Flying clubs and school drone courses want a very small camera quadcopter that a pilot flies through video goggles, indoors and over short grass. It must be light enough to do little harm, yet record good pictures and survive beginners. A maker of small flying craft will sell it ready to fly, without a pack, from a catalogue.

It flies in dry weather from 0 to 35 °C and is often stored damp. Pilots change the pack, the camera angle and the lens filter by hand. The picture must not show the rotors' shake.

The maker moulds small plastics and machines light metal. It cannot cut carbon laminate, and it moulds polycarbonate only from 1 mm thick and filled nylon only from 0.8 mm.

| Need | Target or limit |
|---|---|
| Volume | 4,000 a year |
| Propellers | 2-inch class |
| Size, propellers turning, no pack | 130 × 130 × 50 mm at most |
| Mass without pack | 55 g at most |
| Pack, given | two-cell, 7.6 V (8.7 V full), 750 mAh, up to 38 g and 60 mm long, XT30 plug; needs an opening of 15.2 × 14.5 mm |
| Average electrical power | 45 W |
| Flight time | 5 minutes at least |
| Steady thrust | twice the flying weight at least |
| Pack retention | stays on in a 50 g knock |
| Camera angle | level to at least 25° up |
| Video unit, given | board 30.3 mm square, 3 mm holes on a 25.5 mm square; camera with a 9.6 mm lens barrel |
| Settings port | USB-C |

---

**1. What the flight and the knocks ask**

With just under 50 g of craft and a 38 g pack, I design for 88 g.
- Hover: 0.088 × 9.81 / 4 = 0.22 N per rotor.
- Pack in a 50 g knock: 0.038 × 9.81 × 50 = 19 N.
- Whole craft landing on one arm tip at 50 g: 43 N. This is my own load case for the arms.

**2. Propellers under the plate, pack on top**

The motors can stand on the arms or hang below them. The discs are 52 mm across and the motors 65 mm apart, which leaves 13 mm between discs. With propellers on top, a 15.2 mm pack laid crosswise enters the discs once it is longer than about 50 mm, and ours may be 60. Laid lengthwise, it competes with camera and antenna. So the motors, propellers and boards hang below one flat plate, and the pack lies crosswise above it. The price is low propellers: their hubs are only 3.5 mm above the floor, so even short grass can catch them at take-off and landing. That is to be tested, and a launch pad added if it does.

**3. Turning the boards to clear the discs**

Each motor sits 46 mm from the centre, so its disc begins at 46 − 26 = 20 mm. A board cage set square to the craft would point its corners at the motors and reach 22 mm. Set as a diamond it shows them its flat sides, 16 mm out. The harness loop reaches about 3 mm further, leaving a little over 1 mm to the disc in plan. Longer arms would add mass and size.

**4. A plate that bends before it breaks**

Carbon laminate is ruled out by the maker's equipment. I take 7075-T6 aluminium, 2 mm thick, for its strength, and accept the extra mass. The arms are 4.5 mm wide. Outside the braces the weakest section is at the wire clip's notches, 3.8 mm wide and 29 mm from the tip: 3.8 × 2² / 6 × 500 MPa / 29 = 44 N. At 1.5 mm thick it would yield at 25 N. Side braces share the load further in. Soft caps cover the tips, which stand out beyond the motor bells.

**5. Lift without gears**

A bought 1003 outrunner of 14,800 rpm/V gives 60 / (2π × 14,800) = 0.65 mN m per ampere.

| Per rotor | Torque | Source |
|---|---|---|
| Hover, about 24,000 rpm (estimate) | 1.2 mN m | speed squared from the next row |
| Steady, about 38,000 rpm (estimate) | 3 mN m | about 4.5 A |
| Peak | 7.7 mN m | 12 A bridge limit |

Thrust also follows speed squared, so steady thrust is (38/24)² = 2.5 times hover. It presses the propeller hub against the bell, and a boss in the bell passes it to the lower of two ball bearings. Three M1.4 screws hold each motor.

The blades thin to 0.65 mm at the tip. Given the maker's moulding limits, that means plain nylon. The hub is pressed onto the plain 1.5 mm shaft.

**6. One screw set for the whole stack**

Four M2 × 17 screws hang from counterbores in the plate. They carry the flight board, spacers, video board, cage and guard, and form their threads in the nylon guard. Silicone grommets isolate both boards. The guard is the landing foot, and the cage shields the video board's edges while leaving its sockets open.

**7. Keeping rotor shake out of the picture**

A camera fixed to the plate would receive all the vibration. Instead, a 0.8 mm aluminium bracket floats on three hollow silicone dampers. I estimate its modes at 78 to 258 Hz, below the rotors' roughly 380 to 400 Hz in hover.

Two separate cheeks glued to the bracket would need aligning. A one-piece nylon cradle puts both pivot holes in one moulding, slides onto the bracket and snaps. Spring washers under the tilt screws keep the angle by friction, and lugs stop it at 0 and 30°. The lens filter's ring pushes over crush ribs on the housing.

**8. A pack holder without screws**

A strap through the plate would hang near the flight board. A TPU loop with two T-lugs drops into a keyhole slot and slides 3.1 mm forward, where a catch falls in behind it. The pack itself holds the catch down. The rear lug is nearest the middle and takes 4.6/6.2 of 19 N, or 14 N. Its neck sees 14 / 7.9 mm² = 1.8 MPa.

**9. Wires among moving blades**

- Three leads from each motor run under the arm, through a clip keyed by notches, to the flight board.
- The power lead rises through the front fork and is tied to the front left arm. The tie takes the plug's pull off the solder.
- A six-wire harness joins the boards over the cage's rim, with a half twist because the sockets run opposite ways.
- The camera cable hangs in a slack curve, so it adds little stiffness across the dampers.
- The USB-C socket stands up through the plate ahead of the pack.
- There is no fuse. Disarming stops the motors, and pulling the plug isolates the craft.

**Making, at 4,000 a year**

- Plate and bracket: routed from sheet, tumbled, dark grey anodised. Inside corners have at least 0.8 mm radius. The plate is also cut from below for damper seats and lock recess.
- Holder, tip caps, wire clips, antenna mount, cage: moulded TPU, which strips over small undercuts.
- Propellers, guard, cradle: moulded nylon. Camera housing: moulded ABS.
- Dampers and grommets: silicone pressed round core pins.
- Filter ring: turned 6061, knurled, black anodised.
- Flight board: six layers, with controller, receiver and four 12 A bridges. The thermistor beside each isn't in the model yet.
- Bought: motors, video unit, camera, antenna, filter glass, connectors, capacitor, spacers, screws, tie.

**Assembly and service**

1. Fit tip caps, dampers and stack screws to the plate.
2. Solder motor leads, power lead and receiver wire to the flight board on the bench, and add its grommets.
3. Raise the board up the screws, pass the battery plug through the fork, screw on the motors, clip and tie the leads.
4. Add spacers. Put the antenna in its mount and its plug on the video board, then fit that board, cage and guard.
5. Plug in the harness, then screw the antenna mount to the tail.
6. Build camera, filter, housing and cradle, snap them onto the bracket, button it onto the dampers and connect the camera.
7. Slide in the pack holder. Test, then press on the propellers.

Propellers, filter and pack holder come off without disturbing the stack.

**Check against the brief**

| Target | Verdict |
|---|---|
| 4,000 a year | moulds and routed sheet suit it; not costed |
| 2-inch propellers | met, 52 mm |
| 130 × 130 × 50 mm | met, 117 × 117 × 41.6 mm |
| 55 g | just under 50 g reckoned; to be weighed |
| Pack opening and plug | met, 15.2 × 14.5 mm, XT30 |
| 45 W average | an estimated 6 A × 7.6 V = 45.6 W, on target within the estimate's accuracy; to be tested |
| 5 minutes | 5.7 Wh × 0.8 / 45 W = 6.1 minutes; to be tested |
| Twice the weight | 2.5 times estimated; to be tested |
| Pack in a 50 g knock | low neck stress, but soft lugs, and only friction holds the pack lengthwise; to be tested at 19 N upwards and lengthwise, and an end strap added if the pack slips |
| Camera angle | met, 0 to 30° |
| Pack, filter and camera angle changed by hand; steady picture | to be tested |
| Video unit, USB-C | met: 30.3 mm board in a 30.8 mm cage, holes on 25.5 mm, 9.6 mm barrel in a 9.8 mm bore; USB-C socket on the flight board |
| 0 to 35 °C, stored damp | not shown; flight is to be tested at 0 and 35 °C, the blackened screws must be stainless or pass a rust test, and the boards' coating is to be settled |

Weak spots still open:
- The arm has almost no margin at 43 N: it needs shallower notches or proof by a load test. The tail yields sooner, at an estimated 28 N, and must be widened round the rear stack screw's counterbore. Both bend rather than snap.
- Damp nylon blades may untwist by 2 to 3 of their 17° at full speed, so thrust must be tested with damp blades.
- The propeller bore is strained 0.08 / 1.42 = 5.6%, and 0.115 / 1.385 = 8.3% at its tightest. Its relaxed grip, an estimated 9 mN m against the 7.7 peak, needs testing at the loosest bore, 1.45 mm.
- The filter's ribs and seat must be gauged, since their fit sets the hand force.

**A flight board that must save itself from heat**

The flight board overheats at load in still air: bench running needs a fan, and without a limit whoever forgets it risks a burn or a fire under the pack. So the controller is to read a thermistor beside each bridge and act on the hottest, as follows; the design has none of this so far.
- At 100 °C it warns the pilot in the goggles and holds the rotors' mean speed to 26,000 rpm. That still lifts (26/24)² = 1.17 times the flying weight, and single rotors may turn faster to steer.
- After 20 s it stops the motors. At 1 m/s that is time to come down from 20 m. If a rotor is blocked, which the speed cap cannot relieve, it stops them at once.
- The motors cannot be armed again above 60 °C, or with a broken thermistor.

Current follows thrust, so the cap leaves (26/38)² = 0.47 of the steady current, and roughly its square, 0.22, of the bridges' heat. The 20 s then add about as much heat as 4.4 s at steady load.

Two risks stay. A board at 100 °C still burns a finger, so bench running keeps its fan. And a pilot who ignores the warning for 20 s loses the craft from the air. Both the limit and the 20 s are to be tested at 35 °C: in still air the board's parts must stay within their ratings, and ordinary flight must not reach the limit. The speed cap rests on the estimated hover speed, so it is to be tested too: it must carry the craft down safely with a 38 g pack.

design.py (build123d, millimetres) builds the pieces and their assembly, and ends with product, the parts list, where each made piece names the folder of its shop programs. Its other words: bodies: what moves as one, the first standing still; joins: how the copies of a body hold; joints: a tree, each at 0 in the pose drawn; holds_by: the pair that keeps a setting, or hand, or load; stops: copies that meet at the end of a range; cables: drawn only; order: each copy with the way it comes from, and how far; show: about six seconds of the product at work; in_place: wound, tied or threaded where it sits; carries: the load of its use; yearly: how many are made in a year; spec: the ratings, loads, sizes and flows of such a product; drives: what moves each axis; tools: tool points with their payload; balances: it walks, flies, swims or balances; tolerances: datums, sizes and fits that matter, by piece. Part 1 of 2:

FILE: design.py
"""Ultralight 2-inch pusher FPV quadcopter: motors, propellers and boards hang under one plate, the pack lies on top."""
from math import acos, cos, hypot, pi, radians, sin, sqrt, tan

from build123d import *


# Main plate
PLATE_Z, PLATE_T = 16.5, 2  # underside above the floor, thickness
TOP = PLATE_Z + PLATE_T
ARM_L, ARM_W = 46, 4.5  # centre to motor axis: a 92 mm diagonal
ARM_ANGLES = (225, 315, 45, 135)  # front right, front left, rear left, rear right, as the pilot sees them
PAD_NECK, PAD_LOBE, PAD_HALF, PAD_R = -4.2, -2.7, 5.45, 1.9  # motor pad, along the arm from the motor axis
TIP_L, TIP_HALF, TIP_R = 9.6, 1.25, 0.6
TIP_STUD_AT, TIP_STUD_D = 7.2, 1.2  # seat of the tip cap's stud
MOTOR_PCD, MOTOR_SCREW_D, MOTOR_CLEAR_D, SHAFT_CLEAR_D = 6.6, 1.4, 1.5, 3.4  # micro motor mount: three M1.4 on 6.6
CORNER_R = 0.8  # least inside radius
BRACE_OUT, BRACE_IN, LUG_X, LUG_HALF = 19, 16.6, 21.2, 1.2  # side braces and their screw lugs
STRUT_OUT, STRUT_IN = 20.3, 17.6  # x + y along the two edges of the struts behind the braces
SPINE_X, EYELET_X = 6.9, 15.4  # inner and outer edge of the large side windows
NOTCH_SUM, NOTCH_R = 20.4, 5.5  # notch between tail and rear arm
TAIL_W, TAIL_END, TAIL_SCREW_Y, TAIL_BOSS_R, TAIL_HOLE_Y, TAIL_HOLE_D = 4.9, 39.4, 27.6, 3, 34.3, 2
PRONG_ROOT, PRONG_KNEE, PRONG_TIP, EYE_R = 33.4, (14.9, -28.2), (10.4, -37.6), 3.4  # front fork
FORK_WINDOW_FROM, FORK_WINDOW_TO = 15.3, 29.6  # along the front arm
FORK_WINDOW = ((3.2, -18.4), (3.2, -20.3), (16.4, -25.5))
USB_Y, USB_SLOT = -12.8, (10.4, 4.6)
LOCK_SLIDE, LOCK_PLAY, LOCK_LEDGE, LOCK_RECESS = 3.1, 0.15, 1.2, (7.4, 14)  # keyhole slot for the holder's lugs
CLIP_AT, CLIP_NOTCH = 26.6, 0.35  # a notch in each edge of an arm keys its wire clip

# Board stack
STACK_PITCH, STACK_TURN = 25.5, -45  # standard 25.5 x 25.5 M2 pattern, set as a diamond
STACK_SCREW_D, STACK_CLEAR_D, STACK_BORE_D, STACK_BORE_DEEP = 2, 2.1, 3.9, 1.3
STACK_SCREW_L, STACK_SCREW_PITCH = 17, 0.4  # plain M2: it forms its own thread in the nylon guard, which keeps it from turning loose
BOARD_W, BOARD_T, BOARD_HOLE_D = 30.3, 1, 3
FLIGHT_Z, VIDEO_Z = 13, 6.6  # undersides of the two boards
GROMMET_D, GROMMET_BORE, GROMMET_FOOT, VIDEO_GROMMET_D, SPACER_T, SPACER_AF = 4.4, 1.9, 2, 4.8, 1.6, 4
SPACER_Z = FLIGHT_Z - GROMMET_FOOT - SPACER_T
GUARD_T, GUARD_HALF, GUARD_WAIST, GUARD_R, GUARD_WINDOW = 2.5, 16.4, 13.7, 2.3, 10
GUARD_SLOT_L, GUARD_SLOT_W = 2.8, 1.6  # between the centres of its ends; as wide as the screw's pilot
COLLAR_D, COLLAR_H = 3.4, 1.8  # on top of each slot's outer end: it lengthens the thread, and centres the cage and a grommet
CAGE_H, CAGE_HALF, CAGE_WALL, CAGE_BAND, CAGE_POST_R, CAGE_POST_AT, CAGE_WINDOW = 6.4, 16, 0.6, 1.8, 2.6, 13.7, 26.6
CAGE_FLOOR_Z = GUARD_T + CAGE_WALL
SHUT_OFF = 3.5  # lean of the cage's inside below its band, where steel shuts on steel in the windows
USB_W, USB_T, USB_H, USB_SHELL = 8.94, 3.2, 7.5, 0.3  # USB Type-C receptacle shell
SH_PITCH, SH_SOCKET, SH_MOUTH = 1, (8, 4.2, 2.9), (6.8, 3, 1.9)  # JST SH side-entry socket, six ways
FLIGHT_SOCKET_U, VIDEO_SOCKET_U, VIDEO_USB_U = 1.3, 5.3, -4.5  # along the boards' front right edge; the first stands clear of a bridge
SOCKET_V = -14.7  # the sockets' mouths
HARNESS_LOOP = ((3.8, 2.1, 11.1, -75), (5.5, 2.4, 8.9, -135), (5.6, 1.7, 6.7, -160))  # along the edge, out from the plugs, height, twist
HARNESS_PITCH = 0.7  # of its wires between the plugs
EAR_R, EAR_MOUTH = 2.8, 2  # the flight board's corners: open ears, which hold the grommets
MOTOR_PAD_AT, MOTOR_PAD_EDGE = (6.1, 8, 9.9), 13.8  # along an edge from its middle; from the board's centre to a pad's hole
MOTOR_PAD_W, MOTOR_HOLE_D, CASTELLATION_D = 1.4, 0.7, 0.9  # each motor pad runs out to a plated half hole in the edge
SUPPLY_PAD_U, SUPPLY_PAD_AT = 13.3, (-3.3, 0)  # plus and minus, on the front left edge
CAPACITOR_U, CAPACITOR_D, CAPACITOR_L, CAPACITOR_PITCH, AERIAL_PAD = -4.5, 5, 7, 2, (-14, 8.8)  # on the two rear edges

# Motor 1003, bought complete and balanced; measured down from the arm's underside
BASE_T, BASE_HUB_R, BASE_LOBE_R, BASE_LIP_D = 1.5, 2.8, 1.3, 3.4
TUBE_D, TUBE_END = 4.7, 6  # bearing tube
STATOR_D, STATOR_H, STATOR_TOP, SLOTS = 10, 3, 2.3, 9
YOKE_D, TOOTH_W, SHOE_T, SLOT_GAP, COIL_T = 5.6, 0.9, 0.5, 0.8, 0.45
POLES, AIR_GAP, MAGNET_GAP = 12, 0.15, 0.5
RING_D, RING_BORE = 11.8, 11.1
BELL_D, BELL_TOP, RING_SEAT, BELL_RIM, BELL_FLOOR, BELL_END = 12.5, 1.6, 5.5, 5.8, 6.4, 8
BELL_KNEE, BELL_CONE, BELL_HUB_D, BELL_FLOOR_D = (5.2, 7.1), 7.7, 3.4, 9.8
SPOKES, SPOKE_W, SPOKE_ROOT_R = 8, 0.8, 0.55
SHAFT_D, SHAFT_END = 1.5, 12.9  # standard 1.5 mm propeller shaft
SHAFT_TOP = 0.3  # up into the arm's hole
THRUST_D, END_PLAY = 2.2, 0.05  # the bell's boss on the lower bearing's inner ring; play there and under the clip
GROOVE_D, GROOVE_DOWN, E_CLIP_D, E_CLIP_T, E_CLIP_MOUTH = 1.2, BASE_T - END_PLAY, 2.9, 0.3, 1  # E-clip DIN 6799 1.2

# Fits
BOND, PRESS, MOULDED_PLAY = 0.05, 0.02, 0.2  # play of a bonded seat, interference of a pressed one, play beside a moulded face
SQUEEZE = 0.2  # of a soft piece where it sits
EDGE, CHAMFER = 0.1, 0.2  # broken edge, lead-in

# Propeller 2 x 1.5 inch; the pitch holds at three quarters of the radius, and the root lies flatter
PROP_D, PROP_PITCH, PROP_ANGLE = 52, 38, 38
HUB_D, HUB_H, HUB_PARTING = 7.6, 5, 2.3
PROP_BORE, PROP_BAND = SHAFT_D - 0.08, [-0.035, 0.03]  # pressed on after the nylon is conditioned; thrust presses the hub against the bell
PROP_LAND, PROP_GUIDE = 2.4, SHAFT_D + PRESS  # the bore grips over this length from below, and only guides the shaft above it
POCKET_IN, POCKET_OUT, HUB_SPOKE_W = 1.5, 2.9, 1.3
BLADE = (  # radius, leading edge, trailing edge, height of the chord's middle, thickness
    (2, 3.0, -2.9, 2.1, 1.3), (6, 4.3, -4.0, 2.2, 1.2), (10, 4.9, -4.8, 2.2, 1.1), (14, 5.0, -4.6, 2.2, 1.0),
    (18, 4.5, -3.4, 2.3, 0.85), (22, 3.3, -2.4, 2.4, 0.75), (26, 1.3, -2.1, 2.4, 0.65))
BLADE_SLOPE, BLADE_CAMBER, TIP_RAKE = 0.3, 0.04, 13  # steepest chord; camber per chord; degrees
BLADE_EDGE = 0.3  # land at both edges, so that the blade fills
DRAFT = 1

# Soft fittings
CAP_FROM, CAP_WALL, CAP_STUD_H = 5.1, 0.6, 0.4
CLIP_W, CLIP_WALL, CLIP_HOOK, CLIP_HOOK_H, CLIP_WAY = 3, 0.8, 0.6, 0.9, (3.3, 1.1)
HOLDER_L, HOLDER_W, HOLDER_H, HOLDER_WALL, HOLDER_R, HOLDER_FOOT = 16.4, 9.8, 15.7, 0.6, 1.5, 0.5
TAB_BASE, TAB_FACE, TAB_H, TAB_POCKET = (9.6, 12.4), (5.2, 7), 1, (3.7, 5.6)
LUG_FRONT, LUG_NECK, LUG_HEAD, LUG_T, LUG_RAMP = -6, 3, 6.4, 1.4, (0.8, 0.4)  # two T-lugs under the holder's foot
LUG_L = LOCK_SLIDE - 2 * LOCK_PLAY
LUGS = [LUG_FRONT + LUG_L / 2 + k * 2 * LOCK_SLIDE for k in range(2)]
CATCH_W, CATCH_L, CATCH_H = 4.4, 1.8, 0.6  # drops into the slot's rear end
DAMPERS = ((-12.6, -38), (12.6, -38), (0, -22.8))
DAMPER_D, DAMPER_FLANGE_D, DAMPER_NECK_D, DAMPER_BORE, DAMPER_WALL = 6.2, 4.7, 2.9, 1.5, 0.6
DAMPER_SEAT_D, DAMPER_SEAT_DEEP, DAMPER_CAP = 5.1, 0.8, 1

# Antenna mount
MAST_X, MAST_Y, MAST_Z, MAST_LEAN = 5.45, 29.3, 24.4, 25  # mouth of a socket
MAST_W, MAST_T, MAST_BORE, MAST_KNEE, MAST_FOOT_X = 4.5, 4.5, 2.8, 5.8, 4.3
MAST_RING_AT, MAST_RING = 2.5, 0.15  # ring in the bore that grips the antenna
MOUNT_HALF, MOUNT_FRONT, MOUNT_BACK, MOUNT_Z, MOUNT_H, MOUNT_R, MOUNT_EDGE = 5.2, 23.6, 29, 9.7, 3.3, (1.5, 1), 0.3  # base; its front and rear corners
BLOCK_HALF, BLOCK_END_R, BLOCK_END_T = 3.7, 2.7, 1.1  # block under the tail: it narrows and thins from the base to the tail's end
KEY_H = 0.8  # stud in the tail's rear hole: the mount cannot turn on its screw
WIRE_X, WIRE_Z, WIRE_POCKET, WIRE_POCKET_DEEP = 3.2, 11.5, 1.9, 2.2  # way of the receiver's wire through the base
WIRE_END = (-4.9, 34.5, 10.4)  # its free end
SLIT_W = 0.5  # the wire slips in from the side; wide enough for a blade of the mould
TAIL_SCREW_D, TAIL_SCREW_L, TAIL_HEAD_D, TAIL_PILOT_D = 2, 6, 4, 1.6
ANTENNA_D, ANTENNA_ROOT_D, ANTENNA_L, ANTENNA_STEP, ANTENNA_IN = 2.5, 3, 18.5, 3, 5

# Camera and its bracket
BRACKET_Z, BRACKET_T, BRACKET_EYE_R = 22.8, 0.8, 2.5
LEG_IN, LEG_OUT, LEG_FLARE_Y = 9.7, 12.2, -33.5
ARCH_OUT, ARCH_CROWN, ARCH_IN, ARCH_THROAT = -22.8, -20.1, -25, -24.1
PIVOT_Y, PIVOT_Z, TILT_MAX = -34.2, 20.8, 30
HOUSING_W, HOUSING_FRONT, HOUSING_BACK, HOUSING_WALL = 16, 6.6, 1.8, 1.2  # front and back from the pivot
VENTS, VENT_PITCH, VENT, VENT_Y = 6, 2.2, (2.6, 1), -4
PIVOT_PAD_D, PIVOT_PAD_X, PIVOT_BOSS_X, PIVOT_PILOT_D, PIVOT_HOLE_D, PIVOT_SCREW_L = 3.4, 8.2, 5.2, 1.1, 1.6, 4.5
STOP_X, STOP_ARM, STOP_BACK, STOP_RELIEF_R = 7, 3.8, 3.8, 2.4  # lug that the housing's rear rim meets at both ends of the tilt
SPRING_WASHER_D, SPRING_WASHER_T = 3, 0.25  # DIN 137 A for M1.4, drawn flat as it sits
CHEEK_R, JAW_FROM, JAW_TO, JAW_X, JAW_T = 2, 1.9, 7.2, 11.3, 1  # cradle: each cheek has two jaws on a leg of the bracket
BAR_T, FINGER_X, FINGER_W, BARB, BARB_L = 1.3, 6.4, 1.2, 0.45, 1.4  # its fingers stop on the arch, its barbs catch behind it
CHEEK_X, JAW_LOW, JAW_HIGH = LEG_IN - MOULDED_PLAY / 2, BRACKET_Z - PIVOT_Z, BRACKET_Z - PIVOT_Z + BRACKET_T - 2 * PRESS
LENS_D, SPIGOT_D, SPIGOT_L, SPIGOT_MOUTH = 9.6, 15.4, 1.2, 12.6
GRIP, GRIP_BAND = 0.1, [-0.01, 0.11]  # the filter pushes on over crush ribs on the housing's spigot, which are this much larger than its seat
GRIP_RIBS, GRIP_RIB_W, GRIP_RIB_TURN = 4, 1, 45  # on the diagonals
FILTER_D, FILTER_L, FILTER_APERTURE, FILTER_RECESS, GLASS_D, GLASS_T = 17.4, 2.5, 13, 0.5, 14, 0.5
FLUTES, FLUTE_W, FLUTE_DEEP = 96, 0.3, 0.08  # straight knurl, which runs on over the plain land underneath
LENS_WELL = 1.4  # depth of the barrel's mouth

# Battery plug, XT30, on a lead of two 20 AWG cores that rises through the fork's left window and is tied onto the arm
PLUG_W, PLUG_T, PLUG_H, PLUG_PITCH, SLEEVE_D, SLEEVE_L, LEAD_D = 10.2, 5.2, 9, 5, 3, 4, 1.8
PLUG_AT, PLUG_RISE = (30, 0, 26.5), 75  # over the arm, clear of pack, USB plug, camera bracket and motor screws
TIE_W, TIE_T, TIE_HEAD = 1.8, 0.8, 2.4  # miniature cable tie: it keeps the lead off the camera's cradle and takes the plug's pull
TIE_AT = CLIP_AT - (CLIP_W + TIE_W) / 2  # between the brace's root and the wire clip, so that it cannot slide

ARM_EDGE = ARM_W / 2 * sqrt(2)  # x - y along an arm's edge
MIN_Z = (Align.CENTER, Align.CENTER, Align.MIN)
MAX_Z = (Align.CENTER, Align.CENTER, Align.MAX)


def turned(u, v, angle):
    """The point (u, v) of a frame that is turned by angle."""
    a = radians(angle)
    return u * cos(a) - v * sin(a), u * sin(a) + v * cos(a)


def rounded(corners):
    """A face from corners (x, y, radius)."""
    edges, ends = [], []
    for before, (x, y, r), after in zip([corners[-1], *corners], corners, [*corners[1:], corners[0]]):
        p = Vector(x, y)
        a, b = (Vector(*before[:2]) - p).normalized(), (Vector(*after[:2]) - p).normalized()
        half = acos(a.dot(b)) / 2
        start, end = p + a * r / tan(half), p + b * r / tan(half)
        ends.append((start, end))
        if r:
            edges.append(Edge.make_three_point_arc(start, p + (a + b).normalized() * (r / sin(half) - r), end))
    edges += [Edge.make_line(a[1], b[0]) for a, b in zip(ends, [*ends[1:], ends[0]])]
    face = Face(Wire(edges))
    return face if face.normal_at().Z > 0 else -face


def both_sides(corners):
    """The corners of a half, followed by their mirror image in x."""
    return [*corners, *[(-x, y, r) for x, y, r in reversed(corners) if x]]


def sharp(sketch):
    """The vertices of a sketch at which its outline kinks."""
    def kinks(v):
        a, b = [e.tangent_at(0 if (e @ 0 - Vector(v)).length < 1e-4 else 1) for e in meeting(v)]
        return abs(a.dot(b)) < 0.999

    def meeting(v):
        return [e for e in sketch.edges() if min((e @ k - Vector(v)).length for k in (0, 1)) < 1e-4]

    return [v for v in sketch.vertices() if len(meeting(v)) == 2 and kinks(v)]


def spun(corners):
    """A half section (radius, z, corner radius), standing in XZ, for a revolve about Z."""
    return Plane.XZ * rounded([(*c, 0)[:3] for c in corners])


STACK_HOLES = [(u * STACK_PITCH / 2, v * STACK_PITCH / 2) for u, v in ((1, -1), (1, 1), (-1, 1), (-1, -1))]
STACK_SCREWS = [turned(u, v, STACK_TURN) for u, v in STACK_HOLES]
MOTOR_AXES = [turned(ARM_L, 0, a) for a in ARM_ANGLES]
BASE_HOLES = [turned(MOTOR_PCD / 2, 0, a) for a in (0, 120, 240)]
MOTOR_SCREWS = [turned(ARM_L + s, t, a) for a in ARM_ANGLES for s, t in BASE_HOLES]
TIP_STUDS = [turned(ARM_L + TIP_STUD_AT, 0, a) for a in ARM_ANGLES]
NOTCH_AT = ARM_W / 2 + CORNER_R - CLIP_NOTCH  # from an arm's middle to the centre of a clip's notch


def tip_half(s):
    """Half the width of the tapering arm tip, s beyond the motor axis."""
    return PAD_HALF + (TIP_HALF - PAD_HALF) * (s - PAD_LOBE) / (TIP_L - PAD_LOBE)


def plate_outline():
    def pad(angle):
        side = [(PAD_NECK, ARM_W / 2, 1), (PAD_LOBE, PAD_HALF, PAD_R), (TIP_L, TIP_HALF, TIP_R)]
        return [(*turned(ARM_L + s, t, angle), r) for s, t, r in [*[(s, -t, r) for s, t, r in side], *reversed(side)]]

    brace = [(BRACE_OUT, BRACE_OUT - ARM_EDGE), (BRACE_OUT, LUG_HALF + LUG_X - BRACE_OUT), (LUG_X, LUG_HALF)]
    half = [(0, DAMPERS[2][1], 0), (*PRONG_KNEE, 2), (*PRONG_TIP, 0), (DAMPERS[1][0] + EYE_R / 2, DAMPERS[1][1], 0),
            (*turned(PRONG_ROOT, -ARM_W / 2, -45), 2), *pad(-45),
            *[(x, -y, CORNER_R) for x, y in brace], *[(x, y, CORNER_R) for x, y in reversed(brace)], *pad(45),
            ((NOTCH_SUM - ARM_EDGE) / 2, (NOTCH_SUM + ARM_EDGE) / 2, NOTCH_R), (TAIL_W / 2, NOTCH_SUM - TAIL_W / 2, 3), (TAIL_W / 2, TAIL_END, 2.4)]
    with BuildSketch() as outline:
        add(rounded(both_sides(half)))
        with Locations(*DAMPERS):
            Circle(EYE_R)
        with Locations((0, TAIL_SCREW_Y)):
            Circle(TAIL_BOSS_R)
        fillet(sharp(outline.sketch), 2)
    return outline.sketch


def plate_windows():
    small = [(BRACE_IN, STRUT_OUT - BRACE_IN), (BRACE_IN, BRACE_IN - ARM_EDGE), ((STRUT_OUT + ARM_EDGE) / 2, (STRUT_OUT - ARM_EDGE) / 2)]
    large = [(EYELET_X, STRUT_IN - EYELET_X), ((STRUT_IN + ARM_EDGE) / 2, (STRUT_IN - ARM_EDGE) / 2), (SPINE_X, SPINE_X - ARM_EDGE)]
    fork = [turned(FORK_WINDOW_TO, -ARM_W / 2, -45), turned(FORK_WINDOW_FROM, -ARM_W / 2, -45), *FORK_WINDOW]
    right = [(small, CORNER_R), ([(x, -y) for x, y in small], CORNER_R), ([*large, *[(x, -y) for x, y in reversed(large)]], 1), (fork, 1.2)]
    windows = [rounded([(side * x, y, r) for x, y in corners]) for corners, r in right for side in (1, -1)]
    usb = [(USB_SLOT[0] / 2, USB_Y + side * USB_SLOT[1] / 2, 1.5) for side in (-1, 1)]
    throat, entry = LUG_NECK / 2 + LOCK_PLAY, LUG_HEAD / 2 + LOCK_PLAY
    keyhole = [(throat, LUG_FRONT, CORNER_R)]
    for y in LUGS:  # each lug drops in behind its ledge
        front, back = y + LOCK_SLIDE / 2, y + 1.5 * LOCK_SLIDE
        keyhole += [(throat, front, CHAMFER), (entry, front, CORNER_R), (entry, back, CORNER_R), (throat, back, CHAMFER)]
    return [*windows, rounded(both_sides(usb)), rounded(both_sides(keyhole[:-1]))]


def plate_profile():
    outline, windows = plate_outline(), plate_windows()
    with BuildSketch() as profile:
        add(outline)
        add(windows, mode=Mode.SUBTRACT)
        with Locations(*[turned(CLIP_AT, side * NOTCH_AT, a) for a in ARM_ANGLES for side in (1, -1)]):
            Circle(CORNER_R, mode=Mode.SUBTRACT)
    return profile.sketch


def lock_recess():
    return rounded(both_sides([(LOCK_RECESS[0] / 2, side * LOCK_RECESS[1] / 2, 1.6) for side in (-1, 1)]))


def make_main_plate():
    profile = plate_profile()
    with BuildPart() as plate:
        with BuildSketch():
            add(profile)
            for places, d in ((MOTOR_AXES, SHAFT_CLEAR_D), (MOTOR_SCREWS, MOTOR_CLEAR_D), (TIP_STUDS, TIP_STUD_D), (DAMPERS, DAMPER_NECK_D),
                              ([(0, TAIL_HOLE_Y)], TAIL_HOLE_D)):
                with Locations(*places):
                    Circle(d / 2, mode=Mode.SUBTRACT)
        extrude(amount=PLATE_T)
        with Locations(*[(x, y, PLATE_T) for x, y in STACK_SCREWS]):
            CounterBoreHole(STACK_CLEAR_D / 2, STACK_BORE_D / 2, STACK_BORE_DEEP)
        with Locations((0, TAIL_SCREW_Y, PLATE_T)):
            CounterSinkHole(STACK_CLEAR_D / 2, TAIL_HEAD_D / 2, counter_sink_angle=90)
        with Locations(*DAMPERS):  # the dampers' lower flanges lie flush
            Cylinder(DAMPER_SEAT_D / 2, DAMPER_SEAT_DEEP, align=MIN_Z, mode=Mode.SUBTRACT)
        extrude(lock_recess(), PLATE_T - LOCK_LEDGE, mode=Mode.SUBTRACT)  # keeps the lugs' heads off the flight board
    return plate.part


def make_camera_bracket():
    x, y = DAMPERS[1]
    half = [(0, ARCH_THROAT, 0), (LEG_IN, ARCH_IN, 1.8), (LEG_IN, LEG_FLARE_Y - 2, 3), (x - BRACKET_EYE_R + 0.1, y - 0.3, 0), (x + BRACKET_EYE_R - 0.6, y + 1.4, 0),
            (LEG_OUT, LEG_FLARE_Y, 3), (LEG_OUT, ARCH_OUT, 3), (0, ARCH_CROWN, 6)]
    with BuildPart() as bracket:
        with BuildSketch() as outline:
            add(rounded(both_sides(half)))
            with Locations(*DAMPERS):
                Circle(BRACKET_EYE_R)
            fillet([v for v in sharp(outline.sketch) if abs(v.X) < LEG_IN], 4)
            with Locations(*DAMPERS):
                Circle(DAMPER_NECK_D / 2, mode=Mode.SUBTRACT)
        extrude(amount=BRACKET_T)
    return bracket.part


def tip_outline(wall):
    """The arm's tip from the cap's mouth on, grown by wall."""
    grow = wall * hypot(1, tip_half(0) - tip_half(1))
    side = [(CAP_FROM, tip_half(CAP_FROM) + grow, 0), (TIP_L + wall, tip_half(TIP_L + wall) + grow, TIP_R + wall)]
    return rounded([*[(s, -t, r) for s, t, r in side], *reversed(side)])


def make_tip_cap():
    with BuildPart() as cap:
        with BuildSketch(Plane.XY.offset(-CAP_WALL)):
            add(tip_outline(CAP_WALL))
        extrude(amount=PLATE_T + 2 * CAP_WALL)
        fillet([e for e in cap.edges() if abs(e.tangent_at().Z) < 0.1 and e.center().X > CAP_FROM + 0.1], 0.35)
        with BuildSketch():
            add(tip_outline(0))
        extrude(amount=PLATE_T, mode=Mode.SUBTRACT)
        with Locations((TIP_STUD_AT, 0, 0)):  # snaps into the tip
            Cone(TIP_STUD_D / 2, TIP_STUD_D / 2 - CAP_STUD_H / 2, CAP_STUD_H, align=MIN_Z)
    return cap.part


def make_wire_clip():
    arm, out, way, deep = (ARM_W - SQUEEZE) / 2, ARM_W / 2 + CLIP_WALL, CLIP_WAY[0] / 2, CLIP_WAY[1]
    half = [(out, -deep - CLIP_WALL, 0.3), (out, PLATE_T + CLIP_HOOK_H, 0.1), (arm + 0.1, PLATE_T + CLIP_HOOK_H, 0), (arm - CLIP_HOOK, PLATE_T + 0.2, 0),
            (arm - CLIP_HOOK, PLATE_T, 0), (arm, PLATE_T, 0), (arm, 0, 0), (way, 0, 0), (way, -deep, 0.3)]
    with BuildPart() as clip:
        with BuildSketch(Plane.YZ):
            add(rounded(both_sides(half)))
        extrude(amount=CLIP_W / 2, both=True)
        with BuildSketch():  # ribs in the arm's notches
            with GridLocations(0, 2 * NOTCH_AT, 1, 2):
                Circle(CORNER_R)
            Rectangle(CLIP_W, ARM_W, mode=Mode.INTERSECT)
        extrude(amount=PLATE_T)
    return clip.part


def make_battery_holder():
    """It drops into the plate's keyhole and slides forward. The pack holds its catch down; empty, it is tipped forward and pushed back by its tab."""
    middle, front = HOLDER_FOOT + HOLDER_H / 2, HOLDER_L / 2
    head, catch = -LOCK_LEDGE - LOCK_PLAY, LUGS[1] + LOCK_SLIDE + LUG_L / 2
    with BuildPart() as holder:
        with BuildSketch(Plane.YZ):
            with Locations((0, middle)):
                RectangleRounded(HOLDER_L, HOLDER_H, HOLDER_R)
                RectangleRounded(HOLDER_L - 2 * HOLDER_WALL, HOLDER_H - 2 * HOLDER_WALL, HOLDER_R - HOLDER_WALL, mode=Mode.SUBTRACT)
            Rectangle(HOLDER_L - 2 * HOLDER_R - 1, HOLDER_FOOT, align=(Align.CENTER, Align.MIN))
        extrude(amount=HOLDER_W / 2, both=True)
        with BuildSketch(Plane.XY.offset(head)), Locations(*[(0, y) for y in LUGS]):  # the lugs' heads
            RectangleRounded(LUG_HEAD, LUG_L, CORNER_R)
        extrude(amount=-LUG_T)
        with BuildSketch(Plane.YZ), Locations(*[(y - LUG_L / 2, head) for y in LUGS]):  # their lead-in
            Polygon((0, 0), (0, -LUG_RAMP[1]), (LUG_RAMP[0], 0), align=None)
        extrude(amount=LUG_HEAD / 2, both=True, mode=Mode.SUBTRACT)
        with BuildSketch(), Locations(*[(0, y) for y in LUGS]):  # their necks
            RectangleRounded(LUG_NECK, LUG_L, CORNER_R)
        extrude(amount=head - LUG_T)
        with BuildSketch(Plane.YZ), Locations((catch, 0)):
            Polygon((0, 0), (-CATCH_L, 0), (-CATCH_H, -CATCH_H), (0, -CATCH_H), align=None)
        extrude(amount=CATCH_W / 2, both=True)
        for (w, h), y in ((TAB_BASE, front), (TAB_FACE, front + TAB_H)):  # raised tab on the front wall
            with BuildSketch(Plane.XZ.offset(y)), Locations((0, middle)):
                Rectangle(w, h)
        loft()
        with BuildSketch(Plane.YZ):  # its finger hollow, with a rounded bar across
            with Locations((-front - TAB_H / 2, middle)):
                Rectangle(TAB_H, TAB_POCKET[1])
            with Locations((-front, middle)):
                Ellipse(0.7 * TAB_H, TAB_POCKET[1] / 3, mode=Mode.SUBTRACT)
        extrude(amount=TAB_POCKET[0] / 2, both=True, mode=Mode.SUBTRACT)
    return holder.part


def mast_plane(side):
    """The mouth of an antenna socket; z runs out along the antenna."""
    return Plane((side * MAST_X, MAST_Y, MAST_Z), x_dir=(1, 0, 0), z_dir=(0, sin(radians(MAST_LEAN)), cos(radians(MAST_LEAN))))


MAST_L = (MAST_Z - MOUNT_Z - MOUNT_H) / cos(radians(MAST_LEAN))  # from the mouth to the base, along the axis


def wire_pockets():
    """Their roofs fall inward, square to the sockets, so that one slide draws both"""
    low, high, back = WIRE_Z - WIRE_POCKET / 2, WIRE_Z + WIRE_POCKET / 2, MOUNT_FRONT + WIRE_POCKET_DEEP
    with BuildPart() as pockets:
        with BuildSketch(*[Plane.YZ.offset(side * WIRE_X) for side in (1, -1)]):
            Polygon((MOUNT_FRONT, low), (back, low), (back, high - WIRE_POCKET_DEEP * tan(radians(MAST_LEAN))), (MOUNT_FRONT, high), align=None)
        extrude(amount=WIRE_POCKET / 2, both=True)
    return pockets.part


def make_antenna_mount():
    out, shoulder, pockets = MAST_X + MAST_W / 2, MOUNT_Z + MOUNT_H, wire_pockets()
    with BuildPart() as base:
        with BuildSketch(Plane.XY.offset(MOUNT_Z)):
            add(rounded(both_sides([(MOUNT_HALF, MOUNT_FRONT, MOUNT_R[0]), (MOUNT_HALF, MOUNT_BACK, MOUNT_R[1])])))
        extrude(amount=MOUNT_H)
        fillet(base.edges().group_by(Axis.Z)[0], MOUNT_EDGE)
    with BuildPart() as block:
        with BuildSketch(Plane.XY.offset(shoulder)):
            add(rounded(both_sides([(BLOCK_HALF, MOUNT_FRONT, 0), (BLOCK_HALF, TAIL_HOLE_Y - 3, 6), (BLOCK_END_R + EDGE, TAIL_END, BLOCK_END_R)])))
        extrude(amount=PLATE_Z - shoulder)
        split(bisect_by=Plane((0, MOUNT_BACK, shoulder), z_dir=(0, shoulder + BLOCK_END_T - PLATE_Z, TAIL_END - MOUNT_BACK)))
    with BuildPart() as mount:
        with BuildSketch(mast_plane(1), mast_plane(-1)):
            RectangleRounded(MAST_W, MAST_T, 0.7)
            Circle(MAST_BORE / 2, mode=Mode.SUBTRACT)
        extrude(amount=-MAST_L - 1.2)
        with Locations(*[mast_plane(side).offset(-MAST_RING_AT) for side in (1, -1)]):
            Torus(MAST_BORE / 2 + MAST_RING, 2 * MAST_RING)
        with BuildSketch(Plane(mast_plane(0).origin, x_dir=(1, 0, 0), z_dir=-mast_plane(0).y_dir)):  # the sockets taper in, which opens their bores for the lead
            add(rounded(both_sides([(MAST_FOOT_X, -MAST_L - 2, 0), (MAST_FOOT_X, -MAST_L, 0), (out + 0.1, 0.2 - MAST_KNEE, 0), (out + 0.1, 1, 0)])))
        extrude(amount=MAST_T, both=True, mode=Mode.INTERSECT)
        split(bisect_by=Plane.XZ.offset(-MOUNT_FRONT), keep=Keep.BOTTOM)  # one upright front face
        split(bisect_by=Plane.XY.offset(shoulder))
        add([base.part, block.part])
        with Locations((0, TAIL_HOLE_Y, PLATE_Z)):
            Cone(TAIL_HOLE_D / 2, TAIL_HOLE_D / 2 - CHAMFER, KEY_H, align=MIN_Z)
        with Locations((0, TAIL_SCREW_Y, PLATE_Z)):
            Hole(TAIL_PILOT_D / 2)
        add(pockets, mode=Mode.SUBTRACT)
        with Locations(*[(side * MOUNT_HALF, MOUNT_FRONT, WIRE_Z) for side in (1, -1)]):  # slits
            Box(2 * (MOUNT_HALF - WIRE_X) + SLIT_W, 3 * (MOUNT_BACK - MOUNT_FRONT), SLIT_W, mode=Mode.SUBTRACT)
    return mount.part


def damper_hollow(wall):
    """Half section of the room in a damper's ball that leaves this wall at its waist"""
    height = BRACKET_Z - TOP
    with BuildSketch() as hollow, Locations((0, PLATE_T + height / 2)):
        Ellipse(DAMPER_D / 2 - wall, (height - wall) / 2)
        split(bisect_by=Plane.YZ)
    return hollow.sketch


def make_camera_damper():
    foot, waist, neck = DAMPER_SEAT_DEEP, BRACKET_Z - PLATE_Z, DAMPER_NECK_D / 2
    flange, top, middle = DAMPER_FLANGE_D / 2, waist + BRACKET_T + DAMPER_CAP, (PLATE_T + waist) / 2
    hollow = damper_hollow(DAMPER_WALL)
    with BuildPart() as damper:
        with BuildSketch(Plane.XZ):
            add(rounded([(0, 0, 0), (flange, 0, 0.2), (flange, foot, 0), (neck, foot, 0), (neck, waist + BRACKET_T, 0), (flange, waist + BRACKET_T, 0), (flange, top, 0.3), (0, top, 0)]))
            with BuildLine():
                ThreePointArc((flange - 0.1, PLATE_T), (DAMPER_D / 2, middle), (flange - 0.1, waist))
                Polyline((flange - 0.1, waist), (0, waist), (0, PLATE_T), (flange - 0.1, PLATE_T))
            make_face()
            Rectangle(DAMPER_BORE / 2, top, align=Align.MIN, mode=Mode.SUBTRACT)
            add(hollow, mode=Mode.SUBTRACT)
        revolve(axis=Axis.Z)
    return damper.part


def grommet(d, below, above, edge):
    """A board grommet; z = 0 is the board's underside."""
    bore, neck = GROMMET_BORE / 2, BOARD_HOLE_D / 2
    with BuildPart() as rubber:
        add(spun([(bore, -below), (d / 2, -below, edge), (d / 2, 0, 0.2), (neck, 0), (neck, BOARD_T), (d / 2, BOARD_T, 0.2), (d / 2, BOARD_T + above, 0.4), (bore, BOARD_T + above)]))
        revolve(axis=Axis.Z)
    return rubber.part


def make_flight_grommet():
    return grommet(GROMMET_D, GROMMET_FOOT, PLATE_Z - FLIGHT_Z - BOARD_T + SQUEEZE, 0.4)


def make_video_grommet():
    below = VIDEO_Z - CAGE_FLOOR_Z
    solid = grommet(VIDEO_GROMMET_D, below, SPACER_Z - VIDEO_Z - BOARD_T + SQUEEZE, 0.5)
    with BuildPart() as rubber:
        add(solid)
        with Locations((0, 0, -below)):  # seat on the guard's collar
            Cylinder(COLLAR_D / 2, COLLAR_H - CAGE_WALL, align=MIN_Z, mode=Mode.SUBTRACT)
    return rubber.part


def hollow_square(half, waist, r):
    """A square with round corners whose sides curve in to waist."""
    c, lean = half - r, 20
    with BuildSketch() as square:
        with BuildLine():
            x, y = c - r * sin(radians(lean)), c + r * cos(radians(lean))
            for a in (0, 90, 180, 270):
                ThreePointArc(turned(-x, y, a), turned(0, waist, a), turned(x, y, a))
                ThreePointArc(turned(x, y, a), turned(c + r / sqrt(2), c + r / sqrt(2), a), turned(y, x, a))
        make_face()
    return square.sketch


def make_guard_plate():
    outline = hollow_square(GUARD_HALF, GUARD_WAIST, GUARD_R)
    with BuildPart() as guard:
        with BuildSketch():
            add(outline)
            RectangleRounded(GUARD_WINDOW, GUARD_WINDOW, 1, mode=Mode.SUBTRACT)
        extrude(amount=GUARD_T)
        with Locations(*[(u, v, GUARD_T) for u, v in STACK_HOLES]):
            Cone(COLLAR_D / 2, COLLAR_D / 2 - EDGE, COLLAR_H, align=MIN_Z)
        with BuildSketch(), PolarLocations(STACK_PITCH / sqrt(2) - GUARD_SLOT_L / 2, 4, 45):
            SlotCenterToCenter(GUARD_SLOT_L, GUARD_SLOT_W)
        extrude(amount=GUARD_T + COLLAR_H, mode=Mode.SUBTRACT)
    return guard.part


def cage_outline(inset):
    with BuildSketch() as outline:
        Rectangle(2 * (CAGE_HALF - inset), 2 * (CAGE_HALF - inset))
        with GridLocations(2 * CAGE_HALF, 2 * CAGE_HALF, 2, 2):
            Rectangle(2 * (CAGE_HALF - CAGE_POST_AT), 2 * (CAGE_HALF - CAGE_POST_AT), mode=Mode.SUBTRACT)
        with GridLocations(2 * CAGE_POST_AT, 2 * CAGE_POST_AT, 2, 2):
            Circle(CAGE_POST_R - inset)
    return outline.sketch


def cage_room():
    sill = CAGE_H - CAGE_BAND
    foot, inside = cage_outline(CAGE_WALL + sill * tan(radians(SHUT_OFF))), cage_outline(CAGE_WALL)
    with BuildPart() as room:
        with BuildSketch(Plane.XY.offset(sill)):
            add(inside)
        extrude(amount=CAGE_BAND)
        loft([foot.face(), Pos(0, 0, sill) * inside.face()], ruled=True)
    return room.part


def make_video_cage():
    outside, room = cage_outline(0), cage_room()
    outline = hollow_square(CAGE_POST_AT + CAGE_POST_R - CAGE_WALL / 2, GUARD_WAIST - CAGE_WALL, CAGE_POST_R - CAGE_WALL / 2)
    with BuildPart() as floor:
        with BuildSketch():
            add(outline)
            RectangleRounded(2 * GUARD_WINDOW, 2 * GUARD_WINDOW, 3, mode=Mode.SUBTRACT)  # air reaches the shield
            with Locations(*STACK_HOLES):
                Circle((COLLAR_D + MOULDED_PLAY) / 2, mode=Mode.SUBTRACT)
        extrude(amount=CAGE_WALL)
        add(room, mode=Mode.INTERSECT)
    with BuildPart() as cage:
        extrude(outside, CAGE_H)
        add(room, mode=Mode.SUBTRACT)
        for w, d in ((CAGE_WINDOW, 3 * CAGE_HALF), (3 * CAGE_HALF, CAGE_WINDOW)):
            Box(w, d, CAGE_H - CAGE_BAND, align=MIN_Z, mode=Mode.SUBTRACT)
        add(floor.part)
    return cage.part


def board_outline():
    with BuildSketch() as outline:
        RectangleRounded(BOARD_W, BOARD_W, (BOARD_W - STACK_PITCH) / 2)
        with Locations(*STACK_HOLES):
            Circle(BOARD_HOLE_D / 2, mode=Mode.SUBTRACT)
    return outline.sketch


def motor_pads(out):
    """The twelve motor pads, out from the board's centre: three on each side of the left and the right corner."""
    return [(side * u, side * v) for side in (1, -1) for along in MOTOR_PAD_AT for u, v in ((out, along), (along, out))]


def flight_outline():
    with BuildSketch() as outline:
        RectangleRounded(BOARD_W, BOARD_W, EAR_R)
        with Locations(*STACK_HOLES):
            Circle(EAR_R)
        fillet(sharp(outline.sketch_local), 1)
        with Locations(*STACK_HOLES):
            Circle(BOARD_HOLE_D / 2, mode=Mode.SUBTRACT)
        with PolarLocations(STACK_PITCH / sqrt(2) + EAR_R, 4, 45):
            Rectangle(2 * EAR_R, EAR_MOUTH, mode=Mode.SUBTRACT)
        fillet(sharp(outline.sketch_local), 0.4)
        with Locations(*motor_pads(BOARD_W / 2)):
            Circle(CASTELLATION_D / 2, mode=Mode.SUBTRACT)
    return outline.sketch


def make_flight_board():
    outline = flight_outline()
    with BuildPart() as board:
        extrude(outline, BOARD_T)
        with Locations(*motor_pads(MOTOR_PAD_EDGE)):
            Hole(MOTOR_HOLE_D / 2)
    return board.part


def blade_line(row, hand, lift):
    """Points across a blade from its trailing to its leading edge: the camber line, or with lift 1 and -1 the two faces."""
    radius, lead, trail, height, thick = row
    chord = lead - trail
    rise = chord * min(PROP_PITCH / (2 * pi * radius), BLADE_SLOPE)
    shares = ((0, 0), (0.2, 0.5), (0.45, 0.9), (0.7, 1), (0.9, 0.6), (1, 0))  # place along the chord, share of the thickness
    return [Vector(radius, hand * (trail + chord * c), height + rise * (c - 0.5) + BLADE_CAMBER * chord * 4 * c * (1 - c) + lift * (BLADE_EDGE + (thick - BLADE_EDGE) * t) / 2) for c, t in shares]

def propeller(hand):
    """hand 1 turns anticlockwise seen from above, and blows downward."""
    sections = []
    for row in BLADE:
        upper, lower = blade_line(row, hand, 1), blade_line(row, hand, -1)
        sections.append(Face(Wire([Edge.make_spline(upper, parameters=list(range(6))), Edge.make_line(upper[-1], lower[-1]),
                                   Edge.make_spline(lower[::-1], parameters=list(range(6))), Edge.make_line(lower[0], upper[0])])))
    with BuildPart() as blade:
        loft(sections)
        split(bisect_by=Plane((PROP_D / 2 - 0.15, hand * BLADE[-1][2], 0), z_dir=(*turned(1, 0, hand * TIP_RAKE), 0)), keep=Keep.BOTTOM)
    lean, up = tan(radians(DRAFT)), HUB_H - HUB_PARTING
    with BuildPart() as prop:
        add(spun([(0, 0), (HUB_D / 2 - lean * HUB_PARTING, 0, 0.2), (HUB_D / 2, HUB_PARTING), (HUB_D / 2 - lean * up, HUB_H, 0.2), (0, HUB_H)]))
        revolve(axis=Axis.Z)
        with PolarLocations(0, 2):
            add(blade.part)
        with BuildSketch() as pockets:
            Circle(POCKET_OUT)
            Circle(POCKET_IN, mode=Mode.SUBTRACT)
            Rectangle(HUB_D, HUB_SPOKE_W, mode=Mode.SUBTRACT)
            Rectangle(HUB_SPOKE_W, HUB_D, mode=Mode.SUBTRACT)
            fillet(pockets.vertices(), 0.35)
            Circle(PROP_BORE / 2)
        extrude(amount=HUB_H, mode=Mode.SUBTRACT)
        with Locations((0, 0, HUB_H)):  # guide and lead-in for the shaft
            Cylinder(PROP_GUIDE / 2, HUB_H - PROP_LAND, align=MAX_Z, mode=Mode.SUBTRACT)
            Cone(PROP_GUIDE / 2, PROP_GUIDE / 2 + 0.2, 0.3, align=MAX_Z, mode=Mode.SUBTRACT)
    return prop.part


def make_propeller_ccw():
    return propeller(1)


def make_propeller_cw():
    return propeller(-1)


def make_camera_housing():
    """About the tilt pivot; the lens looks along -y."""
    depth = HOUSING_FRONT + HOUSING_BACK
    with BuildPart() as housing:
        with BuildSketch(Plane.XZ.offset(-HOUSING_BACK)):
            RectangleRounded(HOUSING_W, HOUSING_W, 0.8)
        extrude(amount=depth, taper=DRAFT)
        with BuildSketch(Plane.XZ.offset(-HOUSING_BACK)) as pocket:
            Rectangle(HOUSING_W - 2 * HOUSING_WALL, HOUSING_W - 2 * HOUSING_WALL)
            with GridLocations(HOUSING_W, 0, 2, 1):  # ribs take the pivot screws
                Rectangle(HOUSING_W - 2 * PIVOT_BOSS_X, PIVOT_PAD_D - 0.6, mode=Mode.SUBTRACT)
            fillet(pocket.vertices(), 0.6)
        extrude(amount=depth - HOUSING_WALL, taper=DRAFT, mode=Mode.SUBTRACT)
        fillet(housing.faces().filter_by(Axis.Y).sort_by(Axis.Y)[1].edges(), 0.35)
        with BuildSketch(Plane.XZ.offset(HOUSING_FRONT)):  # spigot for the filter
            with PolarLocations(SPIGOT_D / 2, GRIP_RIBS, GRIP_RIB_TURN):
                Rectangle(GRIP_RIB_W, GRIP_RIB_W)
            Circle((SPIGOT_D + GRIP) / 2, mode=Mode.INTERSECT)
            Circle((SPIGOT_D - MOULDED_PLAY) / 2)
            Circle(SPIGOT_MOUTH / 2, mode=Mode.SUBTRACT)
        extrude(amount=SPIGOT_L)
        with BuildSketch(Plane.XZ.offset(HOUSING_FRONT)):
            Circle((LENS_D + MOULDED_PLAY) / 2)
        extrude(amount=-HOUSING_WALL, mode=Mode.SUBTRACT)
        inner = HOUSING_W / 2 - HOUSING_WALL / 2
        for side in (1, -1):
            with BuildSketch(Plane.YZ.offset(side * inner)):
                Circle(PIVOT_PAD_D / 2)
            extrude(amount=side * (PIVOT_PAD_X - inner))
            with BuildSketch(Plane.YZ.offset(side * PIVOT_PAD_X)):
                Circle(PIVOT_PILOT_D / 2)
            extrude(amount=side * (PIVOT_BOSS_X - PIVOT_PAD_X - 0.1), mode=Mode.SUBTRACT)
            with BuildSketch(Plane.YZ.offset(side * PIVOT_PAD_X)), Locations((VENT_Y, 0)), GridLocations(0, VENT_PITCH, 1, VENTS):
                Rectangle(*VENT)
            extrude(amount=-side * (HOUSING_WALL + 0.4), mode=Mode.SUBTRACT)
    return housing.part


def cradle_room(half):
    """Plan of the room inside the cradle: a lead-in at the mouth, and draft both ways from the cross bar."""
    lean, far, mouth = tan(radians(DRAFT)), 3 * JAW_TO, 0.5 - CHEEK_R
    return rounded(both_sides([(half + 0.4, -far, 0), (half + 0.4, -CHEEK_R - 0.1, 0), (half - lean * mouth, mouth, 0), (half - lean * JAW_TO, JAW_TO, 0),
                               (half + lean * (far - 2 * JAW_TO), far, 0)]))


def make_camera_cradle():
    """Carries the tilt pivot, about which it is drawn. It slides back along the bracket's legs and snaps onto the arch"""
    low, high = JAW_LOW - JAW_T, JAW_HIGH + JAW_T
    stop = ARCH_THROAT + (ARCH_IN - ARCH_THROAT) * FINGER_X / LEG_IN - PIVOT_Y
    catch = ARCH_CROWN + (ARCH_OUT - ARCH_CROWN) * PIVOT_PAD_X / LEG_OUT - PIVOT_Y + PRESS
    tilt = radians(TILT_MAX)
    back = [(HOUSING_BACK, -STOP_ARM, 0), (STOP_BACK, -STOP_ARM, 0), (JAW_TO, low, 0)]
    arm = [(catch + BARB_L, low, 0), (catch + BARB_L, JAW_LOW - EDGE, 0), (catch + 0.2, JAW_LOW + BARB, 0), (catch, JAW_LOW + BARB, 0), (catch, JAW_LOW, 0), (JAW_TO, JAW_LOW, 0.4)]
    with BuildPart() as cradle:
        with BuildSketch(Plane.YZ):  # cheeks and snap arms
            add(rounded([(-CHEEK_R, CHEEK_R - 0.7, CHEEK_R), (-CHEEK_R, 0.7 - CHEEK_R, CHEEK_R), *back, *arm, (JAW_TO, high, 0), (JAW_FROM, high, 0)]))
            Circle(PIVOT_HOLE_D / 2, mode=Mode.SUBTRACT)
        extrude(amount=CHEEK_X, both=True)
        with BuildSketch(Plane.YZ):  # jaws, with a lead-in for the leg
            for face, way in ((JAW_LOW, -1), (JAW_HIGH, 1)):
                add(rounded([(y, face + way * z, 0) for y, z in ((JAW_FROM, 0), (JAW_TO - 0.6, 0), (JAW_TO, 0.3), (JAW_TO, JAW_T), (JAW_FROM, JAW_T))]))
        extrude(amount=JAW_X, both=True)
        extrude(cradle_room(PIVOT_PAD_X), 2 * STOP_ARM, both=True, mode=Mode.SUBTRACT)
        with BuildSketch(Plane.YZ):  # stop lugs
            add(rounded([*back, (JAW_TO, high, 0), (HOUSING_BACK / cos(tilt) + high * tan(tilt), high, 0), (HOUSING_BACK, -HOUSING_BACK * tan(tilt / 2), 0)]))
            Circle(STOP_RELIEF_R, mode=Mode.SUBTRACT)
        extrude(amount=PIVOT_PAD_X, both=True)
        extrude(cradle_room(STOP_X), 2 * STOP_ARM, both=True, mode=Mode.SUBTRACT)
        with BuildSketch(Plane.XY.offset(low)), Locations((0, JAW_TO)):  # cross bar and fingers
            Rectangle(2 * STOP_X, BAR_T, align=(Align.CENTER, Align.MAX))
            with GridLocations(2 * FINGER_X - FINGER_W, 0, 2, 1):
                Rectangle(FINGER_W, stop - JAW_TO, align=(Align.CENTER, Align.MIN))
        extrude(amount=high - low)
    return cradle.part


def make_filter_ring():
    r, seat, glass, lip = FILTER_D / 2, SPIGOT_D / 2, (GLASS_D + 2 * BOND) / 2, SPIGOT_L + GLASS_T
    with BuildPart() as ring:
        add(spun([(seat + CHAMFER, 0), (r - CHAMFER, 0), (r, CHAMFER), (r, FILTER_L - CHAMFER), (r - CHAMFER, FILTER_L), (seat, FILTER_L), (seat, FILTER_L - FILTER_RECESS),
                  (FILTER_APERTURE / 2, FILTER_L - FILTER_RECESS), (FILTER_APERTURE / 2, lip), (glass, lip), (glass, SPIGOT_L), (seat, SPIGOT_L), (seat, CHAMFER)]))
        revolve(axis=Axis.Z)
        with BuildSketch(), PolarLocations(r, FLUTES):
            Polygon((-FLUTE_DEEP, 0), (FLUTE_DEEP, -FLUTE_W), (FLUTE_DEEP, FLUTE_W), align=None)
        extrude(amount=FILTER_L, mode=Mode.SUBTRACT)
    return ring.part


# Bought parts

def make_filter_glass():
    with BuildPart() as glass:
        with Locations((0, 0, SPIGOT_L)):
            Cylinder(GLASS_D / 2, GLASS_T, align=MIN_Z)
    return glass.part


def tube(outer, inner, z0, z1):
    with BuildPart() as ring:
        with BuildSketch(Plane.XY.offset(z0)):
            Circle(outer / 2)
            Circle(inner / 2, mode=Mode.SUBTRACT)
        extrude(amount=z1 - z0)
    return ring.part


def make_motor_base():
    with BuildPart() as base:
        with BuildSketch() as flange:  # three lobes round the hub, one for each screw
            Circle(BASE_HUB_R)
            with PolarLocations(MOTOR_PCD / 4, 3):
                SlotCenterToCenter(MOTOR_PCD / 2, 2 * BASE_LOBE_R)
            fillet(sharp(flange.sketch), 1.1)
            Circle(BASE_LIP_D / 2, mode=Mode.SUBTRACT)
            with Locations(*BASE_HOLES):  # tapped M1.4
                Circle(MOTOR_SCREW_D / 2, mode=Mode.SUBTRACT)
        extrude(amount=-BASE_T)
        add(tube(TUBE_D, SHAFT_D + 0.05, -TUBE_END, -BASE_T))  # with its two ball bearings
    return base.part


def bell_window():
    """The opening between two spokes, about the x axis."""
    half, far = 180 / SPOKES, BELL_D / 2 + 1.5
    x, y = turned(far, -SPOKE_W / 2, half)
    return rounded([(SPOKE_W / 2 / sin(radians(half)), 0, SPOKE_ROOT_R), (x, -y, 0), (x, y, 0)])


def make_bell():
    r, hub = BELL_D / 2, BELL_HUB_D / 2
    with BuildPart() as bell:
        add(spun([(hub, -BELL_END), (hub + 0.3, -BELL_CONE), (BELL_KNEE[0], -BELL_KNEE[1]), (r, -BELL_RIM - 0.3), (r, -BELL_TOP - EDGE), (r - EDGE, -BELL_TOP),
                  (RING_D / 2, -BELL_TOP), (RING_D / 2, -RING_SEAT), (RING_BORE / 2 - 0.1, -RING_SEAT), (BELL_FLOOR_D / 2, -BELL_FLOOR),
                  (THRUST_D / 2, -BELL_FLOOR), (THRUST_D / 2, -TUBE_END - END_PLAY), (SHAFT_D / 2, -TUBE_END - END_PLAY), (SHAFT_D / 2, -BELL_END)]))
        revolve(axis=Axis.Z)
        with BuildSketch(Plane.XY.offset(-BELL_RIM)), PolarLocations(0, SPOKES, 180 / SPOKES):
            add(bell_window())
        extrude(amount=BELL_RIM - BELL_END, mode=Mode.SUBTRACT)
    return bell.part


def make_flux_ring():
    with BuildPart() as ring:
        with BuildSketch(Plane.XY.offset(-STATOR_TOP)):  # its magnets
            Circle(RING_BORE / 2)
            Circle(STATOR_D / 2 + AIR_GAP, mode=Mode.SUBTRACT)
            with PolarLocations(RING_BORE / 2, POLES):
                Rectangle(RING_D - STATOR_D, MAGNET_GAP, mode=Mode.SUBTRACT)
        extrude(amount=-STATOR_H)
        add(tube(RING_D, RING_BORE, -RING_SEAT, -BELL_TOP))
    return ring.part


def make_shaft():
    r, groove, clip = SHAFT_D / 2, GROOVE_D / 2, -GROOVE_DOWN + E_CLIP_T
    with BuildPart() as shaft:
        add(spun([(0, SHAFT_TOP), (r - CHAMFER, SHAFT_TOP), (r, SHAFT_TOP - CHAMFER), (r, clip), (groove, clip), (groove, -GROOVE_DOWN), (r, -GROOVE_DOWN),
                  (r, -SHAFT_END + CHAMFER), (r - CHAMFER, -SHAFT_END), (0, -SHAFT_END)]))
        revolve(axis=Axis.Z)
    return shaft.part


def make_stator_core():
    with BuildPart() as core:
        with BuildSketch(Plane.XY.offset(-STATOR_TOP)):
            Circle(STATOR_D / 2)
            Circle(STATOR_D / 2 - SHOE_T, mode=Mode.SUBTRACT)
            with PolarLocations(STATOR_D / 2, SLOTS, 180 / SLOTS):
                Rectangle(4 * SHOE_T, SLOT_GAP, mode=Mode.SUBTRACT)
            with PolarLocations(0, SLOTS):
                Rectangle(STATOR_D / 2 - SHOE_T / 2, TOOTH_W, align=(Align.MIN, Align.CENTER))
            Circle(YOKE_D / 2)
            Circle(TUBE_D / 2, mode=Mode.SUBTRACT)
        extrude(amount=-STATOR_H)
    return core.part


def make_stator_coil():
    with BuildPart() as coil:
        with BuildSketch(Plane.YZ.offset(YOKE_D / 2)), Locations((0, -STATOR_TOP - STATOR_H / 2)):
            RectangleRounded(TOOTH_W + 2 * COIL_T + 0.1, STATOR_H + 2 * COIL_T, COIL_T)
            Rectangle(TOOTH_W, STATOR_H, mode=Mode.SUBTRACT)
        extrude(amount=(STATOR_D - YOKE_D) / 2 - SHOE_T - 0.15)
    return coil.part


def make_stator_winding():
    coil = make_stator_coil()
    with BuildPart() as winding:
        with PolarLocations(0, SLOTS):
            add(coil)
        add(tube(YOKE_D + 0.8, YOKE_D - 0.3, -STATOR_TOP, -STATOR_TOP + COIL_T / 2))  # the wires that cross from coil to coil
    return winding.part


def make_shaft_clip():
    with BuildPart() as clip:
        add(tube(E_CLIP_D, GROOVE_D, -GROOVE_DOWN, E_CLIP_T - GROOVE_DOWN))
        Box(2, E_CLIP_MOUTH, 4, align=(Align.MIN, Align.CENTER, Align.CENTER), mode=Mode.SUBTRACT)
    return clip.part


def cross_screw(length):
    """M1.4 with a low cross-recessed head."""
    with BuildPart() as screw:
        r = MOTOR_SCREW_D / 2
        add(spun([(0, -length), (r - 0.15, -length), (r, 0.15 - length), (r, 0), (1.25, 0), (1.25, 0.5, 0.2), (0, 0.5)]))
        revolve(axis=Axis.Z)
        for plane in (Plane.XZ, Plane.YZ):
            with BuildSketch(plane):
                Polygon((-0.8, 0.5), (-0.2, -0.2), (0.2, -0.2), (0.8, 0.5), align=None)
            extrude(amount=0.15, both=True, mode=Mode.SUBTRACT)
    return screw.part


def make_motor_screw():
    return cross_screw(PLATE_T + BASE_T)


def make_tilt_screw():
    return cross_screw(PIVOT_SCREW_L)


def make_tilt_washer():
    return tube(SPRING_WASHER_D, MOTOR_CLEAR_D, 0, SPRING_WASHER_T)


def socket_screw(section, top):
    with BuildPart() as screw:
        add(spun(section))
        revolve(axis=Axis.Z)
        with BuildSketch(Plane.XY.offset(top)):
            RegularPolygon(0.75, 6, major_radius=False)
        extrude(amount=-0.8, mode=Mode.SUBTRACT)
    return screw.part


def make_stack_screw():
    r, tip = STACK_SCREW_D / 2, -STACK_SCREW_L
    return socket_screw([(0, tip), (r - CHAMFER, tip), (r, tip + CHAMFER), (r, 0), (1.75, 0), (1.75, 1.1, 0.75), (0, 1.1)], 1.1)


def make_tail_screw():
    r, head = TAIL_SCREW_D / 2, TAIL_HEAD_D / 2
    return socket_screw([(0, -TAIL_SCREW_L), (r - 0.3, -TAIL_SCREW_L), (r, 0.3 - TAIL_SCREW_L), (r, r - head), (head, 0), (head, 0.1), (0, 0.1)], 0.1)


def make_stack_spacer():
    with BuildPart() as spacer:
        with BuildSketch():
            RegularPolygon(SPACER_AF / 2, 6, major_radius=False)
            Circle(STACK_CLEAR_D / 2, mode=Mode.SUBTRACT)
        extrude(amount=SPACER_T)
    return spacer.part


def make_usb_socket():
    with BuildPart() as socket:
        with BuildSketch():
            SlotOverall(USB_W, USB_T)
        extrude(amount=USB_H)
        with BuildSketch(Plane.XY.offset(USB_H)):
            SlotOverall(USB_W - 2 * USB_SHELL, USB_T - 2 * USB_SHELL)
        extrude(amount=-6.2, mode=Mode.SUBTRACT)
        Box(6.7, 0.7, USB_H - 1.5, align=MIN_Z)  # tongue
    return socket.part


def make_harness_socket():
    """Hangs under z = 0, its mouth at y = 0 toward -y."""
    with BuildPart() as socket:
        Box(*SH_SOCKET, align=(Align.CENTER, Align.MIN, Align.MAX))
        with Locations((0, 0, -SH_SOCKET[2] / 2)):
            Box(*SH_MOUTH, align=(Align.CENTER, Align.MIN, Align.CENTER), mode=Mode.SUBTRACT)
    return socket.part


def make_harness_plug():
    with BuildPart() as plug:
        with Locations((0, 0, -SH_SOCKET[2] / 2)):
            Box(SH_MOUTH[0] + 2 * PRESS, *SH_MOUTH[1:], align=(Align.CENTER, Align.MIN, Align.CENTER))
            Box(SH_SOCKET[0] - 0.4, 0.6, SH_MOUTH[2] + 0.4, align=(Align.CENTER, Align.MAX, Align.CENTER))
    return plug.part


COAX_SOCKET, UFL_AT = (13.5, -2), (-3, 13)  # on the video board


def make_video_board():
    outline = board_outline()
    with BuildPart() as board:
        extrude(outline, BOARD_T)
        with BuildSketch(Plane.XY.offset(BOARD_T)):  # shields
            RectangleRounded(19.5, 22, 1)
            RectangleRounded(27, 19, 1)
        extrude(amount=1.5)
        with BuildSketch(), Locations((0, 2.5)):
            RectangleRounded(19.5, 19.5, 1)
        extrude(amount=-2.4)
        with BuildSketch(Plane.XY.offset(-2.4)):
            RectangleRounded(8, 7, 1)
            RectangleRounded(6.8, 5.8, 0.5, mode=Mode.SUBTRACT)  # a raised frame round two chips, in the guard's window
            with GridLocations(3, 0, 2, 1):
                Rectangle(2.4, 3.6)
        extrude(amount=-0.4)
        with Locations(COAX_SOCKET):
            Box(2.6, 8, 2.4, align=MAX_Z)
        with Locations((*UFL_AT, BOARD_T)):
            Cylinder(1, 2, align=MIN_Z)
    return board.part


def make_camera():
    """About the tilt pivot: lens barrel, lens holder, sensor board and its plug."""
    r, length = LENS_D / 2, HOUSING_FRONT + HOUSING_BACK
    with BuildPart() as camera:
        with BuildSketch(), Locations((0, -HOUSING_FRONT)):  # the mouth steps in toward the glass
            add(rounded([(0, length, 0), (r, length, 0), (r, 0, 0.2), (r - 0.5, 0, 0), (r - 0.9, 0.4, 0), (r - 1.2, 0.4, 0), (r - 1.4, LENS_WELL, 0), (0, LENS_WELL, 0)]))
        revolve(axis=Axis.Y)
        with Locations((0, HOUSING_BACK, 0)):
            Box(9.8, 3, 11, align=(Align.CENTER, Align.MAX, Align.CENTER))
            Box(13, 0.8, HOUSING_W - 0.4, align=(Align.CENTER, Align.MIN, Align.CENTER))
            Box(8, 2.2, 5, align=(Align.CENTER, Align.MIN, Align.CENTER))
    return camera.part


def make_camera_lens():
    with BuildPart() as lens:
        with BuildSketch(), Locations((0, LENS_WELL - HOUSING_FRONT)):  # a dome in its retaining ring
            add(rounded([(0, 0, 0), (0, -0.9, 0), (0.9, -0.9, 2), (1.6, -0.3, 0), (1.8, -0.5, 0), (2.1, -0.5, 0), (2.3, 0, 0)]))
        revolve(axis=Axis.Y)
    return lens.part
